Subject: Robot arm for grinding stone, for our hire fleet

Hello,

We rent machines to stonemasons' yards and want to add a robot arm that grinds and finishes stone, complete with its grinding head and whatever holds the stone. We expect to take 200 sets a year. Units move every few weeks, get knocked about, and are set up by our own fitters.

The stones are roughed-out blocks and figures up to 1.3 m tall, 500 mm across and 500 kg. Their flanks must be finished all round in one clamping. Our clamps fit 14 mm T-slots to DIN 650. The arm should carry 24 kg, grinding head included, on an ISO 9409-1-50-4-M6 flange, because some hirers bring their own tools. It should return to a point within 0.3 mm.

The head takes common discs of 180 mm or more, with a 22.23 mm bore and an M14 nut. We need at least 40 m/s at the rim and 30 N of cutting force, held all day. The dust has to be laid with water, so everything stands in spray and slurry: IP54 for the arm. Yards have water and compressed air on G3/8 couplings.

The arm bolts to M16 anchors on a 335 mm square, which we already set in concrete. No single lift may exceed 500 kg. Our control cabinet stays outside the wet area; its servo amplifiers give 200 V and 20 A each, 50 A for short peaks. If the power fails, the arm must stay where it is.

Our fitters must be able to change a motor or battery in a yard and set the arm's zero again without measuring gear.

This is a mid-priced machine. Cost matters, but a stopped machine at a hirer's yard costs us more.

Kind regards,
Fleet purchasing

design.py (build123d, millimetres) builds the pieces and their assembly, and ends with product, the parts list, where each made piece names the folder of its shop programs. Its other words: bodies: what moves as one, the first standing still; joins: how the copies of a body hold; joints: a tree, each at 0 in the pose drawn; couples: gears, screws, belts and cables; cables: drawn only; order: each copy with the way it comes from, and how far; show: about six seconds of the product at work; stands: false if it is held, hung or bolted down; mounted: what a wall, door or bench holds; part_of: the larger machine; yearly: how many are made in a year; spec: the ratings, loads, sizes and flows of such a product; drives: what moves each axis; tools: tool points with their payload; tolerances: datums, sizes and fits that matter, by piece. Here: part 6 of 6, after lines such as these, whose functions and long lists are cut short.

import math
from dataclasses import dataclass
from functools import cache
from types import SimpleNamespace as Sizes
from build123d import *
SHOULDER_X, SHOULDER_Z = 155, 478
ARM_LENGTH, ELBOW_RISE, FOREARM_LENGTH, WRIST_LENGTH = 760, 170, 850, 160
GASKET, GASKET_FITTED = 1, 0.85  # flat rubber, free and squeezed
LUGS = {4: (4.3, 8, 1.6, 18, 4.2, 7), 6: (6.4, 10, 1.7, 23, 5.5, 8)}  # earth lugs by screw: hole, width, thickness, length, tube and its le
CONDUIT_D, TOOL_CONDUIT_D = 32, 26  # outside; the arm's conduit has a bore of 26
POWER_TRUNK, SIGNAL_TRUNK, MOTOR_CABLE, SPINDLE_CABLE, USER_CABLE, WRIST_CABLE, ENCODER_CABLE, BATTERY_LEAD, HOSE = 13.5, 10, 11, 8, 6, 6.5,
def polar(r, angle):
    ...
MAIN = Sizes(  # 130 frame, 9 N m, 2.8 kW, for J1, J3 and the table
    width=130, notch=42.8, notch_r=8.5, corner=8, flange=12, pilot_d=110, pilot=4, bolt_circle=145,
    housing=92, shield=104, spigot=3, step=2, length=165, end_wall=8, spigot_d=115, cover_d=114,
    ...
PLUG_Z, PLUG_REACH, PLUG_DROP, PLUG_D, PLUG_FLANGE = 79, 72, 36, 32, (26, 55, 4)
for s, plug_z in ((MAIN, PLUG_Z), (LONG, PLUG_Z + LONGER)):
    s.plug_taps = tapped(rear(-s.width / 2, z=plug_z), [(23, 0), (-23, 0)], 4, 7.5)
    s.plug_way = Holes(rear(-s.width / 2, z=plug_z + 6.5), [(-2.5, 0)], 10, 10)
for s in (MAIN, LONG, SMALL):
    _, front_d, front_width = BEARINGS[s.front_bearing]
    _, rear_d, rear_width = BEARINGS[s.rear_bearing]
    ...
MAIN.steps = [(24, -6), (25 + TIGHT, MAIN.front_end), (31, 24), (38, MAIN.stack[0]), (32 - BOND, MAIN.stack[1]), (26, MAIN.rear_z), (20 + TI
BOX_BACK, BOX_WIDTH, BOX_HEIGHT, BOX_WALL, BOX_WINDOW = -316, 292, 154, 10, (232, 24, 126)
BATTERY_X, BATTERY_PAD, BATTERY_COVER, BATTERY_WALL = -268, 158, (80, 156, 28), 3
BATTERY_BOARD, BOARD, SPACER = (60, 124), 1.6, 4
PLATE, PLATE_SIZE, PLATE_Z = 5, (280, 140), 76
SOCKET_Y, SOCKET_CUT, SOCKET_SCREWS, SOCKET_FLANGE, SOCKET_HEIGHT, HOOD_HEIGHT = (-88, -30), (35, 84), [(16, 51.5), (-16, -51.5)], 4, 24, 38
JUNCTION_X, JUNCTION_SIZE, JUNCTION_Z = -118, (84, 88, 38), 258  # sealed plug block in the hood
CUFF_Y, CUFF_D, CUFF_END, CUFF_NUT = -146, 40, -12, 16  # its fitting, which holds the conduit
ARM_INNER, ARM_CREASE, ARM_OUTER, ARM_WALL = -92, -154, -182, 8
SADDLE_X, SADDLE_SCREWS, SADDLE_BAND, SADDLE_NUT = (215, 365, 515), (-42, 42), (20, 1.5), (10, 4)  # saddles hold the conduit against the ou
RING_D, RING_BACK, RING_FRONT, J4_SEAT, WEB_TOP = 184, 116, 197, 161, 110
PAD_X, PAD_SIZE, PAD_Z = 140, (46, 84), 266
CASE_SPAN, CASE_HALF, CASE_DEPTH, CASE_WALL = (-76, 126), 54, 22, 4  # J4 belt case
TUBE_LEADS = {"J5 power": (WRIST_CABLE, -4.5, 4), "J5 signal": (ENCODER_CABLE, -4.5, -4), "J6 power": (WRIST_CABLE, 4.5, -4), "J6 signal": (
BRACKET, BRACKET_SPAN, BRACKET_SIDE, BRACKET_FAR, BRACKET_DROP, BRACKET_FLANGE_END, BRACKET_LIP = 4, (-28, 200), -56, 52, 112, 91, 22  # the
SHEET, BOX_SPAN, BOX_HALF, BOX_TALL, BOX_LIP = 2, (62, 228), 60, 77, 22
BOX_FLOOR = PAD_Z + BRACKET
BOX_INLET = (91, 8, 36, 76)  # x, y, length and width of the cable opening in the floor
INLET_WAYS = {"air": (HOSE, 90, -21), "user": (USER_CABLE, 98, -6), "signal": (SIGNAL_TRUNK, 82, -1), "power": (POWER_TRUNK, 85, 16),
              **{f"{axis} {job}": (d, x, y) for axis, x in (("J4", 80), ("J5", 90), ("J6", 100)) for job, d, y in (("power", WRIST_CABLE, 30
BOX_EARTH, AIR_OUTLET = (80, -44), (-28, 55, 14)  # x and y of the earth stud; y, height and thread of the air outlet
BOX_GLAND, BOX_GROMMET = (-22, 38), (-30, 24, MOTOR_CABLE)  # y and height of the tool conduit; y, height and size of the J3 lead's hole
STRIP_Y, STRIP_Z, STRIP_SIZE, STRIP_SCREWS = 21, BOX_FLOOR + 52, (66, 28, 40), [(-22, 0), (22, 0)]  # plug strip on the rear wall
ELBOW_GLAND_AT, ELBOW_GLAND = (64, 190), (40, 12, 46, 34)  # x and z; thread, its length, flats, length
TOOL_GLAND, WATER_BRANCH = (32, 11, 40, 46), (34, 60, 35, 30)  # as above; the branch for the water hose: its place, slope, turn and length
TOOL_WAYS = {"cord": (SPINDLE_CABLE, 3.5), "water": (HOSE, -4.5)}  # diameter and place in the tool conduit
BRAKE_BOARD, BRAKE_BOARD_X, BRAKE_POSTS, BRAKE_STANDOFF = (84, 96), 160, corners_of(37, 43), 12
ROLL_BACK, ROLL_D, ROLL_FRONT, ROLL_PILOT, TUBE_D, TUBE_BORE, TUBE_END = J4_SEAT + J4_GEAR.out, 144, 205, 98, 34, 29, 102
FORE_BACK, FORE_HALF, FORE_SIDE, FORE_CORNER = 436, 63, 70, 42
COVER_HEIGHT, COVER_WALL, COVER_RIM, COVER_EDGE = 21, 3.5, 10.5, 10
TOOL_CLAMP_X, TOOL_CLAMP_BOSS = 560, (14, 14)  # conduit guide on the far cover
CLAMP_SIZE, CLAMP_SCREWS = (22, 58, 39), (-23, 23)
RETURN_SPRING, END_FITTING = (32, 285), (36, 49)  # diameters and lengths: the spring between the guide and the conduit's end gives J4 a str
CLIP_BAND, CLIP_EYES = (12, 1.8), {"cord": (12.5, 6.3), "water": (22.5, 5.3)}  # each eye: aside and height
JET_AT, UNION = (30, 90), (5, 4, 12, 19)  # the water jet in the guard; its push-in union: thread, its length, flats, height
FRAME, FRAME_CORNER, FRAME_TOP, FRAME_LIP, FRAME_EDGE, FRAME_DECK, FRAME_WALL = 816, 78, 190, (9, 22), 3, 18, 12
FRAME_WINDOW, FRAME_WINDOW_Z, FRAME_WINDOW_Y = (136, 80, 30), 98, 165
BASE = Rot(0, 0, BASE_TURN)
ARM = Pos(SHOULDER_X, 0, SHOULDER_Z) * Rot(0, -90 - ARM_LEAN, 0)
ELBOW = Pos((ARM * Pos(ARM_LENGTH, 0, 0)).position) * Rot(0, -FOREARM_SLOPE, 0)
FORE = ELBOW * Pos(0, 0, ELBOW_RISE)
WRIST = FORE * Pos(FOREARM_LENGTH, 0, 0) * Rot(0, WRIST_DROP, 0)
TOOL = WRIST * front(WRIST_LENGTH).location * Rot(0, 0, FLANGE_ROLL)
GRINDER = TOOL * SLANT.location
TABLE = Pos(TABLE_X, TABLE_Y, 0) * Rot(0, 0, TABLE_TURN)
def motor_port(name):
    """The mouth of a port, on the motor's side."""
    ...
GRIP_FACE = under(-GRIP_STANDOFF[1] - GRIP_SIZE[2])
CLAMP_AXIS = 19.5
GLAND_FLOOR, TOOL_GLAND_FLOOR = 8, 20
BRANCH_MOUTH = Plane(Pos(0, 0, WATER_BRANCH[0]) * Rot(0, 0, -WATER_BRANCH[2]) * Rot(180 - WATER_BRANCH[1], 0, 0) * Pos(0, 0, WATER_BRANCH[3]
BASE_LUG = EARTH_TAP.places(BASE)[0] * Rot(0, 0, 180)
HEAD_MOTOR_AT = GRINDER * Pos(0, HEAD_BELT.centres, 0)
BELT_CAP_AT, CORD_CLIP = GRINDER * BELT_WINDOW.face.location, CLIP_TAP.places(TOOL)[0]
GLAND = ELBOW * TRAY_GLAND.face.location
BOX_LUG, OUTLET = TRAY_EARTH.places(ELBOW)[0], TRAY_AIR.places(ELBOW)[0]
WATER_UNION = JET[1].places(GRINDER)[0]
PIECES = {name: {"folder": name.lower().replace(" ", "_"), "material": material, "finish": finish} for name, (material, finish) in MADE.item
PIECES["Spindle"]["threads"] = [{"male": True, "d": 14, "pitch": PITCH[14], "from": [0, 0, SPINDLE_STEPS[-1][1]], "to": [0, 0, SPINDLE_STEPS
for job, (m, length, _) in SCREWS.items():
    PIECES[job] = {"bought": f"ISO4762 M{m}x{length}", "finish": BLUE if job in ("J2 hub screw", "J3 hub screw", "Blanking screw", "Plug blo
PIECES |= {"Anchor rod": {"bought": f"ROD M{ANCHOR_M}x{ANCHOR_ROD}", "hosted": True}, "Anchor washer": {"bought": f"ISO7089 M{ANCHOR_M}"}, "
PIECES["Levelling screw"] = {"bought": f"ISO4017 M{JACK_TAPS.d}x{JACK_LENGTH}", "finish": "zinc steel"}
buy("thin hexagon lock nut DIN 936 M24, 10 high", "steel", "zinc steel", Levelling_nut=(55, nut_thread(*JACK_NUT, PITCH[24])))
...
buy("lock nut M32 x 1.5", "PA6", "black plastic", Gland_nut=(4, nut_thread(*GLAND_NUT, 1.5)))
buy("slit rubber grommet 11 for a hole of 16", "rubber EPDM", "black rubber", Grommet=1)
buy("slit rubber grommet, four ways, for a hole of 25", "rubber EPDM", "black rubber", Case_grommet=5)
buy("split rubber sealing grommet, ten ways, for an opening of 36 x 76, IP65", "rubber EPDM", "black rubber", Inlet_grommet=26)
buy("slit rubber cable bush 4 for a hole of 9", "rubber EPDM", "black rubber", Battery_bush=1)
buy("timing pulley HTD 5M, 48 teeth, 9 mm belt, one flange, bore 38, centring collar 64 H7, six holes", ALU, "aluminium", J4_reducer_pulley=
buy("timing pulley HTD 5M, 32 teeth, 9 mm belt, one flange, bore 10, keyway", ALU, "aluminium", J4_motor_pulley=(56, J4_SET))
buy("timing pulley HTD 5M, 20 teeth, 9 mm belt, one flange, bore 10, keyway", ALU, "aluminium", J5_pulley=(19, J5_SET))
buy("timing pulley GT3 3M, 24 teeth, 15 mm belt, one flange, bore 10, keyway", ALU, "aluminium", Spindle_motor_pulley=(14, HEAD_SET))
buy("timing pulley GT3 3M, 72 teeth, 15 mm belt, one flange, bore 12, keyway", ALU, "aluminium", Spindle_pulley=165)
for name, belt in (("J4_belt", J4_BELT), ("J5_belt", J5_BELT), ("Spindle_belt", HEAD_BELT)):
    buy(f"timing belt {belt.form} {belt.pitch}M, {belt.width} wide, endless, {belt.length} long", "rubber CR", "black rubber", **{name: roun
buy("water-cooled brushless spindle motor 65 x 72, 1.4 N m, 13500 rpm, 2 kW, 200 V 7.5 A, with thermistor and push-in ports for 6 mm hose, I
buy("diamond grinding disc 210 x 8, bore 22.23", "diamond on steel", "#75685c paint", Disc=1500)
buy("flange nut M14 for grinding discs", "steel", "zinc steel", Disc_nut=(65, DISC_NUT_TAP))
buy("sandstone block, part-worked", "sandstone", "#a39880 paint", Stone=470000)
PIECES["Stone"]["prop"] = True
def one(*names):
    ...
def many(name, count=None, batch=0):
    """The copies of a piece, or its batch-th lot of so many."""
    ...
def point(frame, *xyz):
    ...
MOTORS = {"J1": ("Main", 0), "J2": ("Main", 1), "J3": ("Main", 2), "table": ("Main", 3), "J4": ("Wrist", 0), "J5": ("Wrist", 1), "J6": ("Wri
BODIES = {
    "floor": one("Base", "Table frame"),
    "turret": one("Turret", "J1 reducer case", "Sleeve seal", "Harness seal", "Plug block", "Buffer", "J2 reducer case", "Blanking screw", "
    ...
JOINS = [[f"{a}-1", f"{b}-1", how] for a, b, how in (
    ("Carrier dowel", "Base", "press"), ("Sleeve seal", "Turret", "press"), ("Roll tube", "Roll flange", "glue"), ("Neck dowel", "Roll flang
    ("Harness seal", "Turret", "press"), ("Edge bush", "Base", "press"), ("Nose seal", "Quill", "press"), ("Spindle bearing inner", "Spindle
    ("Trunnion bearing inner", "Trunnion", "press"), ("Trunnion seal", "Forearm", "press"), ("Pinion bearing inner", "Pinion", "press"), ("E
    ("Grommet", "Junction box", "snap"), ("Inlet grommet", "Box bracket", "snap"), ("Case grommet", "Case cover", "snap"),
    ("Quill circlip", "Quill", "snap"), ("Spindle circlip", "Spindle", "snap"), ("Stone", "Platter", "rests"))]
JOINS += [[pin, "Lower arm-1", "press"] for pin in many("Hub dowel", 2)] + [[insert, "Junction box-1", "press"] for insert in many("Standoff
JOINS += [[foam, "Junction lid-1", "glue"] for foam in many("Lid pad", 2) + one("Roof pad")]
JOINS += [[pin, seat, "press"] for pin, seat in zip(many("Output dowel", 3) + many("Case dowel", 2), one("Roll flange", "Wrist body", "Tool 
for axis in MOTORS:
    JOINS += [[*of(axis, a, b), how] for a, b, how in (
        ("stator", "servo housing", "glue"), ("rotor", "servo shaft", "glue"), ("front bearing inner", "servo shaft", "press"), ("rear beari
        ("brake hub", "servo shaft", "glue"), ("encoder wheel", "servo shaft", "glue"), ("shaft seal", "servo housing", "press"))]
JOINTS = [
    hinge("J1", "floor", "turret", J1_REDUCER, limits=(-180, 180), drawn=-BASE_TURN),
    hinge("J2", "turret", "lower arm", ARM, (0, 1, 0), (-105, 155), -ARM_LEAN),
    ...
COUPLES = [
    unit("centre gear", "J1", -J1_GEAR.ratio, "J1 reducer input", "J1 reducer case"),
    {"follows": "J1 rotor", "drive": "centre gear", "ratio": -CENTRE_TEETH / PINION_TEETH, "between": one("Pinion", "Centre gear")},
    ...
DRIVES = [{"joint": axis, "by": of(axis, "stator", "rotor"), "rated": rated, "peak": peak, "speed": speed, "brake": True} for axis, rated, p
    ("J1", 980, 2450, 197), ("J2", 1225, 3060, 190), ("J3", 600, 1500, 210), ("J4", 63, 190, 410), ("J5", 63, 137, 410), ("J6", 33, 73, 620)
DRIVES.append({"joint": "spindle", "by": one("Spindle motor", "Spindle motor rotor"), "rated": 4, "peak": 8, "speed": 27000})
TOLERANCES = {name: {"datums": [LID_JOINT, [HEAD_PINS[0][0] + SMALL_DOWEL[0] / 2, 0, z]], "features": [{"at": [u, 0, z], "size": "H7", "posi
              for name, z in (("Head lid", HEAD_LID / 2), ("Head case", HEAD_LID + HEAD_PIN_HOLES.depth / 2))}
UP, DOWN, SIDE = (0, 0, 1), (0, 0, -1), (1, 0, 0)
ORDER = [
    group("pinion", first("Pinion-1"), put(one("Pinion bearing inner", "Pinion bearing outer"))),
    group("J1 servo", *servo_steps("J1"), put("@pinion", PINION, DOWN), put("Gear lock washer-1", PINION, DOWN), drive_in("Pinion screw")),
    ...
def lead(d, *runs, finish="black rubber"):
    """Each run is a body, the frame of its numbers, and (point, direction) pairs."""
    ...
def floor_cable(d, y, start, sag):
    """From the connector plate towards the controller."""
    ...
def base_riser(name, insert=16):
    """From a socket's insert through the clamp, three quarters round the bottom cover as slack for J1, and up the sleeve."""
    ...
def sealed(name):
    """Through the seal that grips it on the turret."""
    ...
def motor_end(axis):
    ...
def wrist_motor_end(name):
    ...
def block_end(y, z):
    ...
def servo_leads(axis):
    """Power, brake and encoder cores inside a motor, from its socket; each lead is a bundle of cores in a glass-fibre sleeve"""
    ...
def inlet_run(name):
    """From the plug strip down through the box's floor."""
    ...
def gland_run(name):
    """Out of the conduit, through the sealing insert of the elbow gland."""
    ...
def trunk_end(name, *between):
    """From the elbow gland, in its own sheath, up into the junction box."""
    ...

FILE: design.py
def tube_lead(name, behind, beyond):
    """Behind the J4 drive, through the roll tube, where it twists, and on through the forearm to its motor."""
    d, y, z = TUBE_LEADS[name]
    return lead(d, ("elbow", ELBOW, *inlet_run(name), *behind, *[((x, y, ELBOW_RISE + z), SIDE) for x in (RING_BACK - CASE_DEPTH - 6, TUBE_END + 4)]),
                ("forearm", FORE, ((ROLL_FRONT + 10, y, z), SIDE), *beyond), wrist_motor_end(name))


def tool_run(shift):
    """Along the tool conduit, from its gland to its end fitting, so far beside its axis."""
    beside = lambda *stations: [(tuple(Vector(p) + Vector(UP).cross(Vector(to)).normalized() * shift), to) for p, to in stations]
    return [("elbow", ELBOW, *beside(((TOOL_GLAND_END + 4, *TOOL_GLAND_AT), SIDE))),
            ("forearm", FORE, *beside(((384, 38, 126), (1, 0.9, -0.5)), ((447, 101, 59), (0.8, 0.5, -1)), ((TOOL_CLAMP_X - 14, TOOL_CLAMP_Y, 0), SIDE), ((GUIDE_END, TOOL_CLAMP_Y, 0), SIDE)))]


def service_coil(x, y=96, r=30, pitch=14.5, turns=5):
    """One strand of the spindle's retractile twin cord, which draws in its own slack for J5 and J6, by quarter turns."""
    lean = pitch / (2 * math.pi * r)
    return [((x + pitch * k / 4, y + u * r, v * r), (lean, -v, u)) for k in range(2, 4 * turns + 1) for u, v in [polar(1, 90 * k)]]


def tool_lead(name, coil_x, into, out_of, *start, finish="black rubber"):
    """Through the tool conduit, the retractile cord and the clip to the spindle motor."""
    (d, shift), (aside, height) = TOOL_WAYS[name], CLIP_EYES[name]
    return lead(d, *start, *tool_run(shift), ("forearm", FORE, ((GUIDE_END + END_FITTING[1], TOOL_CLAMP_Y + shift, 0), SIDE)), ("wrist", WRIST, into, *service_coil(coil_x), out_of),
                ("head", CORD_CLIP, *[((aside, side * CLIP_BAND[0] / 2, height), FAR) for side in (-1, 1)]), ("head", HEAD_MOTOR_AT * motor_port(name).location, (CENTRE, DOWN)), finish=finish)


WORLD, CENTRE, BACK, NEAR, FAR = Location(), (0, 0, 0), (-1, 0, 0), (0, -1, 0), (0, 1, 0)
BLOCK_FACE, STRIP_UNDER, STRIP_FACE = JUNCTION_X + JUNCTION_SIZE[0] / 2, STRIP_Z - STRIP_SIZE[1] / 2, BOX_SPAN[0] + SHEET + STRIP_SIZE[2]
PLATE_FACE, GUIDE_END, EARTH_LEAD = BOX_BACK - GASKET_FITTED - PLATE, TOOL_CLAMP_X + CLAMP_SIZE[0] / 2 + RETURN_SPRING[1], "#7fa01e plastic"
PLUG_FACE, TOOL_CLAMP_Y = PLATE_FACE - SOCKET_HEIGHT - HOOD_HEIGHT - 10, FORE_SIDE + GASKET_FITTED + COVER_HEIGHT + CLAMP_AXIS
GRIP_END, SADDLE_Y = PLATE_FACE + PLATE - GRIP_FACE.origin.Z, ARM_OUTER + ARM_WALL + CONDUIT_D / 2
TOOL_GLAND_AT, TOOL_GLAND_END, WATER_HOSE = (BOX_GLAND[0], BOX_FLOOR + BOX_GLAND[1]), BOX_SPAN[1] + TOOL_GLAND[3], "#b4b2a8 plastic"
CORD_AT = (TOOL_GLAND_AT[0] + TOOL_WAYS["cord"][1], TOOL_GLAND_AT[1])
CABLES = [
    floor_cable(21, SOCKET_Y[0], PLUG_FACE, 26), floor_cable(16, SOCKET_Y[1], PLUG_FACE, 12),
    lead(4.6, ("floor", BASE_LUG, ((LUGS[6][3] - LUGS[6][1] / 2, 0, 2.8), SIDE), ((50, 0, 2.8), SIDE)),
         ("floor", BASE, ((PLATE_FACE - 30, 126, 120), (-0.15, 0.1, -1)), ((PLATE_FACE - 85, 134, 2.3), (-1, 0.1, 0)), ((PLATE_FACE - 250, 100, 2.3), (-1, -0.3, 0)))),
    lead(BATTERY_LEAD, ("floor", BASE, ((BATTERY_X, 50, BATTERY_PAD + 14), FAR), ((BATTERY_X, 56, BATTERY_PAD + 14), FAR), ((BATTERY_X, 68, BATTERY_PAD + 2), DOWN), ((BATTERY_X, 68, BOX_HEIGHT - 14), DOWN),
                        ((BATTERY_X + 6, 10, 108), NEAR), ((PLATE_FACE + 16, SOCKET_Y[1] + 6, 108), BACK)), finish="red plastic"),
    lead(BATTERY_LEAD, ("floor", BASE, ((PLATE_FACE + 16, SOCKET_Y[1] - 6, 108), SIDE), ((PLATE_FACE + 44, sum(SOCKET_Y) / 2, 108), NEAR), ((PLATE_FACE + 16, SOCKET_Y[0] + 6, 108), BACK)), finish="red plastic"),
    lead(MOTOR_CABLE, base_riser("J1"),
         ("turret", WORLD, *sealed("J1"), ((-18, 42, 288), (-0.2, 1, 0)), ((-66, 100, 268), (-1, 0.1, -0.15)), ((-170, 94, 270), (-1, -0.35, 0.15)), ((-242, 22, 312), (-0.45, -0.75, 0.65))), motor_end("J1")),
    lead(MOTOR_CABLE, base_riser("J2"),
         ("turret", WORLD, *sealed("J2"), ((8, 52, 305), (0.3, 0.7, 0.7)), ((90, 72, 345), (1, 0, 0.3)), ((240, 70, 380), (1, 0, 0.5)), ((SHOULDER_X + MAIN.width / 2 + PLUG_REACH, 68, SHOULDER_Z - 35), UP)), motor_end("J2")),
    lead(POWER_TRUNK, base_riser("power"), ("turret", WORLD, *sealed("power"), ((-3, -60, 298), (-0.2, -0.95, 0.05)), ((-27, -105, 279), (-1, -0.75, -0.9)), block_end(-118, 258))),
    lead(SIGNAL_TRUNK, base_riser("signal"), ("turret", WORLD, *sealed("signal"), ((-1, -10, 285), (-0.6, -0.95, 0.9)), ((-26, -68, 293), (-0.45, -1, -0.4)), block_end(-102, 269))),
    lead(USER_CABLE, base_riser("user", 12), ("turret", WORLD, *sealed("user"), ((-12, -35, 286), (-0.3, -1, 0.2)), ((-42, -80, 274), (-0.7, -0.6, -0.5)), block_end(-90, 262))),
    lead(HOSE, base_riser("air", 12), ("turret", WORLD, *sealed("air"), ((-14, -38, 268), (-0.2, -1, 0)), ((-40, -90, 254), (-0.8, -0.6, -0.3)), block_end(-101, 247))),
    lead(HOSE, base_riser("water", 12), ("turret", WORLD, *sealed("water"), ((-24, -32, 272), (-0.3, -1, 0)), ((-48, -76, 256), (-0.7, -0.7, -0.4)), block_end(-90, 247))),
    lead(CONDUIT_D, ("turret", WORLD, ((CUFF_END, CUFF_Y, JUNCTION_Z), SIDE), ((100, -150, 318), (0.55, -0.03, 0.84))),
         ("lower arm", ARM, ((5, -156, 4), (0.95, 0, -0.3)), *[((x + side * SADDLE_BAND[0] / 2, SADDLE_Y, 0), SIDE) for x in SADDLE_X for side in (-1, 1)],
          ((601, -153, 8), (1, 0.05, 0.15)), ((692, -193, 20), (0.8, -1, 0.05))),
         ("elbow", ELBOW, ((4, -250, 13), (0.5, -0.2, 0.9)), ((54, -234, 96), (0.4, 0.5, 0.8)), ((70, -166, 166), (-0.05, 0.9, 0.6)),
          *[((ELBOW_GLAND_AT[0], BRACKET_SIDE - y, ELBOW_GLAND_AT[1]), FAR) for y in (ELBOW_GLAND[3], GLAND_FLOOR)])),
    trunk_end("power", ((72, 0, 205), (0.35, 0.7, 1))), trunk_end("signal", ((67, -11, 214), (0.45, 0.75, 1))), trunk_end("user", ((90, -12, 230), (0.35, 0.3, 0.95))),
    lead(HOSE, ("elbow", ELBOW, *gland_run("air"), ((87, -19, 242), (0.25, -0.1, 1.1)), *[((*INLET_WAYS["air"][1:], z), UP) for z in (PAD_Z - 2, BOX_FLOOR + 14)],
                ((BOX_INLET[0] + 2, AIR_OUTLET[0] + 6, BOX_FLOOR + 31), (0.25, -0.2, 0.95)), ((BOX_SPAN[0] + 12, AIR_OUTLET[0], BOX_FLOOR + AIR_OUTLET[1]), BACK))),
    lead(3.6, ("elbow", BOX_LUG, ((LUGS[4][3] - LUGS[4][1] / 2, 0, 2.15), SIDE)),
         ("elbow", ELBOW, ((STRIP_FACE + 8, BOX_EARTH[1], BOX_FLOOR + 26), UP), ((STRIP_FACE + 16, -24, STRIP_Z - 2), FAR), ((STRIP_FACE, -7, STRIP_Z - 4), BACK)), finish=EARTH_LEAD),
    lead(MOTOR_CABLE, ("elbow", ELBOW, ((STRIP_FACE, 40, STRIP_Z), SIDE), ((STRIP_FACE + 38, 5, STRIP_Z - 8), (0, -1, -0.3)), ((STRIP_FACE - 2, BOX_GROMMET[0] - 1, BOX_FLOOR + BOX_GROMMET[1] + 3), (-1, 0, -0.15)),
                       ((BOX_SPAN[0] + 8, BOX_GROMMET[0], BOX_FLOOR + BOX_GROMMET[1]), BACK), ((BOX_SPAN[0] - 6, BOX_GROMMET[0], BOX_FLOOR + BOX_GROMMET[1]), BACK), ((-30, -30, 282), (-1, 0, -0.5)), ((-78, -22, 200), (-0.15, 0.1, -1)), ((-116, 0, 80), (-0.45, 0.2, -1)), ((-137, 26, 16), (-0.1, 0.7, -0.7))), motor_end("J3")),
    lead(WRIST_CABLE, ("elbow", ELBOW, *inlet_run("J4 power"), ((50, 13, 227), (-1.05, -0.55, -0.85)), ((14, -4, 200), (-1, -0.35, -0.7))), wrist_motor_end("J4 power")),
    lead(ENCODER_CABLE, ("elbow", ELBOW, *inlet_run("J4 signal"), ((56, 34, 241), (-0.9, -0.3, -0.3)), ((2, 5, 204), (-1.1, -0.6, -0.95)), ((-14, -2, 180), (-0.15, 0.15, -0.8))), wrist_motor_end("J4 signal")),
    tube_lead("J5 power", [((62, 30, 237), (-1, -0.1, -0.1)), ((38, 10, 200), (0, -0.5, -0.85))], [((330, -14, -6), SIDE), ((480, 16, 8), (1, 0.3, 0.05))]),
    tube_lead("J5 signal", [((62, 39, 237), (-1, 0, -0.1)), ((26, 12, 198), (0, -0.5, -0.85))], [((330, -12, -20), SIDE), ((480, 16, -12), (1, 0.3, 0.05))]),
    tube_lead("J6 power", [((72, 30, 228), (-1, 0, -0.4)), ((50, 22, 195), (0, -0.4, -0.9))], [((330, 14, 4), SIDE), ((500, 46, -6), (1, 0.25, -0.05)), ((630, 78, -9.5), (1, 0.05, 0)), ((FOREARM_LENGTH - 34, 82, -5), SIDE)]),
    tube_lead("J6 signal", [((76, 39, 228), (-1, 0, -0.5)), ((60, 28, 198), (0, -0.5, -0.85))], [((330, 12, 20), SIDE), ((500, 46, 14), (1, 0.25, -0.05)), ((630, 78, 9.5), (1, 0.05, 0)), ((FOREARM_LENGTH - 26, 82, 12), SIDE)]),
    lead(6, ("elbow", ELBOW, ((STRIP_FACE, 24, STRIP_Z - 4), SIDE), ((STRIP_FACE + 23, 24, STRIP_Z - 27), DOWN), ((STRIP_FACE + 23, 24, BOX_FLOOR + BRAKE_STANDOFF + BOARD), DOWN)), finish="yellow plastic"),
    lead(6, ("elbow", ELBOW, ((STRIP_FACE, 24, STRIP_Z + 6), SIDE), ((STRIP_FACE + 66, 24, STRIP_Z + 2), (1, 0, -0.2)), ((STRIP_FACE + 88, 24, STRIP_Z - 24), DOWN), ((STRIP_FACE + 88, 24, BOX_FLOOR + BRAKE_STANDOFF + BOARD), DOWN)), finish="yellow plastic"),
    lead(TOOL_CONDUIT_D, ("elbow", ELBOW, ((BOX_SPAN[1] + TOOL_GLAND_FLOOR, *TOOL_GLAND_AT), SIDE)), *tool_run(0)),  # J4 draws it through its guide, against the spring
    tool_lead("cord", 74, ((76, 92, 30), (0.25, -1.1, -0.25)), ((145, 68, 44), (-0.05, -0.95, 0.35)), ("elbow", ELBOW, ((STRIP_FACE, -4, STRIP_Z + 8), SIDE), ((BOX_SPAN[1] - TOOL_GLAND[1], *CORD_AT), SIDE))),
    # The water hose stays outside the junction box
    tool_lead("water", 66.75, ((69, 89, 28), (0.2, -1.15, -0.3)), ((144, 60, 63), (0.1, -1.15, 0.05)), ("elbow", ELBOW, *gland_run("water"), ((86, -27, 220), (0.5, -0.5, 0.95)), ((99, -50, 241), (0.85, -0.85, 0.4)), ((142, -62, 248), (0.85, -0.05, 0.1)), ((204, -59, 256), (0.95, 0.25, 0.25))),
              ("elbow", GLAND * BRANCH_MOUTH.location, (CENTRE, DOWN), ((0, 0, -13), DOWN)), finish=WATER_HOSE),
    lead(HOSE, ("head", HEAD_MOTOR_AT * motor_port("outlet").location, (CENTRE, UP)), ("head", GRINDER, ((49, 116, 16), (-0.1, -0.35, 1)), ((40, 102, 46), (-0.4, -0.5, 1))), ("head", WATER_UNION, ((0, 0, UNION[3]), DOWN))),
    lead(MOTOR_CABLE, ("floor", TABLE, ((FRAME / 2 - 13, 0, FRAME_WINDOW_Z), BACK), ((200, -70, 70), (-1, -0.6, -0.1)), ((0, -130, 60), BACK), ((-137, 10, 76), (-0.1, 1, 0.1))), motor_end("table")),
    *[cable for axis in MOTORS for cable in servo_leads(axis)],
]

PASSES = [(0, 1.2, 0.7, 0, -0.5, 0, 0, 0.5), (-2, -16, -27, -38, -30, 32, 0, 0.7), (-1.9, -4.8, -31, -8.6, -39.8, 4.4, 0, 0.5), (-2, -4.4, -39.4, -5.4, -48.6, 1, 0, 0.6), (-2, -1.4, -46.3, -3.9, -58.6, -0.7, 0, 0.6),
          (-16, -22, -36, -36, 15, 71, 0, 0.7), (32, 13, -23, -74, 97, 114, 180, 2.2), (27.1, 24.3, 4.9, -85.8, 95.2, 94.1, 180, 0.6), (27.3, 25, 13.6, -90.7, 95.7, 84.7, 180, 0.5), (27.2, 28.2, 25.5, -96, 95, 74.5, 180, 0.6)]
SHOW = [{"move": {**dict(zip(("J1", "J2", "J3", "J4", "J5", "J6", "table"), pose)), "spindle": 720 * (k + 1)}, "seconds": seconds} for k, (*pose, seconds) in enumerate(PASSES)]

product = {
    "name": "Stone finishing robot with rotary table",
    "yearly": 200,
    "pieces": PIECES,
    "bodies": BODIES,
    "joins": JOINS,
    "joints": JOINTS,

    "couples": COUPLES,
    "drives": DRIVES,
    "tolerances": TOLERANCES,
    "tools": [{"on": "Tool flange-1", "at": point(TOOL), "payload_kg": 24}],  # the grinding head is 8 kg of these
    # The controller stands in a cabinet of its own and feeds the two main sockets and the table socket:
    #   200 V three-phase, behind its main switch and fuses, one servo amplifier an axis: J1, J3 and table 15 A and J2 17 A (41 A peak), J4, J5 and J6 2.6 A (8 A peak), spindle inverter 7.5 A (15 A peak), which the motor's thermistor trips
    #   24 V 5 A from its safety board, with a switch in each brake's return: J1, J2, J3 and table 0.8 A each, J4, J5 and J6 0.3 A each
    #   5 V 1 A from the amplifiers, for the seven encoders; while it is off, the fused 3 V of the battery board reaches both main sockets and keeps the count of the arm's six (the table's has its cell in the cabinet)
    #   Earth: a lead of its own to the boss on the base, a core to the stud in the junction box, and a core to the metal shell of each motor's socket, which earths the motor and the link that carries it
    #   The lower arm holds nothing live but sheathed cable in a plastic conduit, and so is doubly insulated
    # A main motor has one hybrid cable with power, earth, brake and encoder cores, which part inside the motor; a wrist motor has one cable and plug for power, earth and brake, and another for its encoder:
    #   J1, J2: second main socket, J1 sleeve, motor plug.  Table: table socket, motor plug
    #   J3 to J6 and spindle: first main socket, two trunks through the J1 sleeve, plug block, conduit through the lower arm, sealed elbow gland, inlet grommet, plug strip in the junction box
    #   The power trunk has 7 cores of 1.5 mm2 (J3, spindle, earth) and 14 of 0.5 mm2 (J4 to J6, brakes); the signal trunk has 13 pairs of 0.14 mm2 (four encoders, thermistor); each has thin-wall ETFE cores, a screen and a torsion sheath
    #   J3: grommet, motor plug.  J4: straight down.  J5: roll tube.  J6: roll tube, lead cover, trunnion.  Spindle: gland, outside conduit, plug at its end, retractile cord, clip
    #   The wrist motors are plugged once they are in place: J5 through the far window, J6 through the trunnion
    #   User cable: user socket, J1 sleeve, plug block, the same conduit, plug strip.  Air hose: air port, the same way, outlet on the junction box
    #   Water, 1 l/min through the cell's valve and flow switch, without which the spindle does not start: water port, the same way to the elbow gland, outside conduit, retractile cord, motor jacket, jet in the guard
    #   The brakes of J3 to J6 have a common 24 V core in the power trunk and a return each; the brake board fuses each coil and clamps its turn-off at 37 V, so that the current dies quickly; its outputs go back to the plug strip
    #   The brakes of J1, J2 and the table have the same clamp on the safety board
    #   Trunks, user cable and hoses are not drawn again inside their conduit
    # The stop buttons and the gate switch go to the safety board on two channels, for a stop of category 1: the amplifiers ramp the axes down and the inverter brakes the disc in 1.5 s;
    #   the brakes close, and only then is the torque taken off; the gate stays locked until the disc stands still
    "cables": CABLES,
    "order": ORDER,
    "show": SHOW,
    "stands": False,
    "mounted": one("Base", "Table frame") + many("Anchor rod", 8),
    "part_of": "stone working cell with its concrete floor and controller",
    # Liquid gasket, too thin to draw, seals the metal joints of motors, reducers, trunnion, belt case and head
    "spec": {"grams": 268000 + 8000 + 330000, "ip": 54, "mates": [["Tool flange-1", "PCD 50"]]},
}
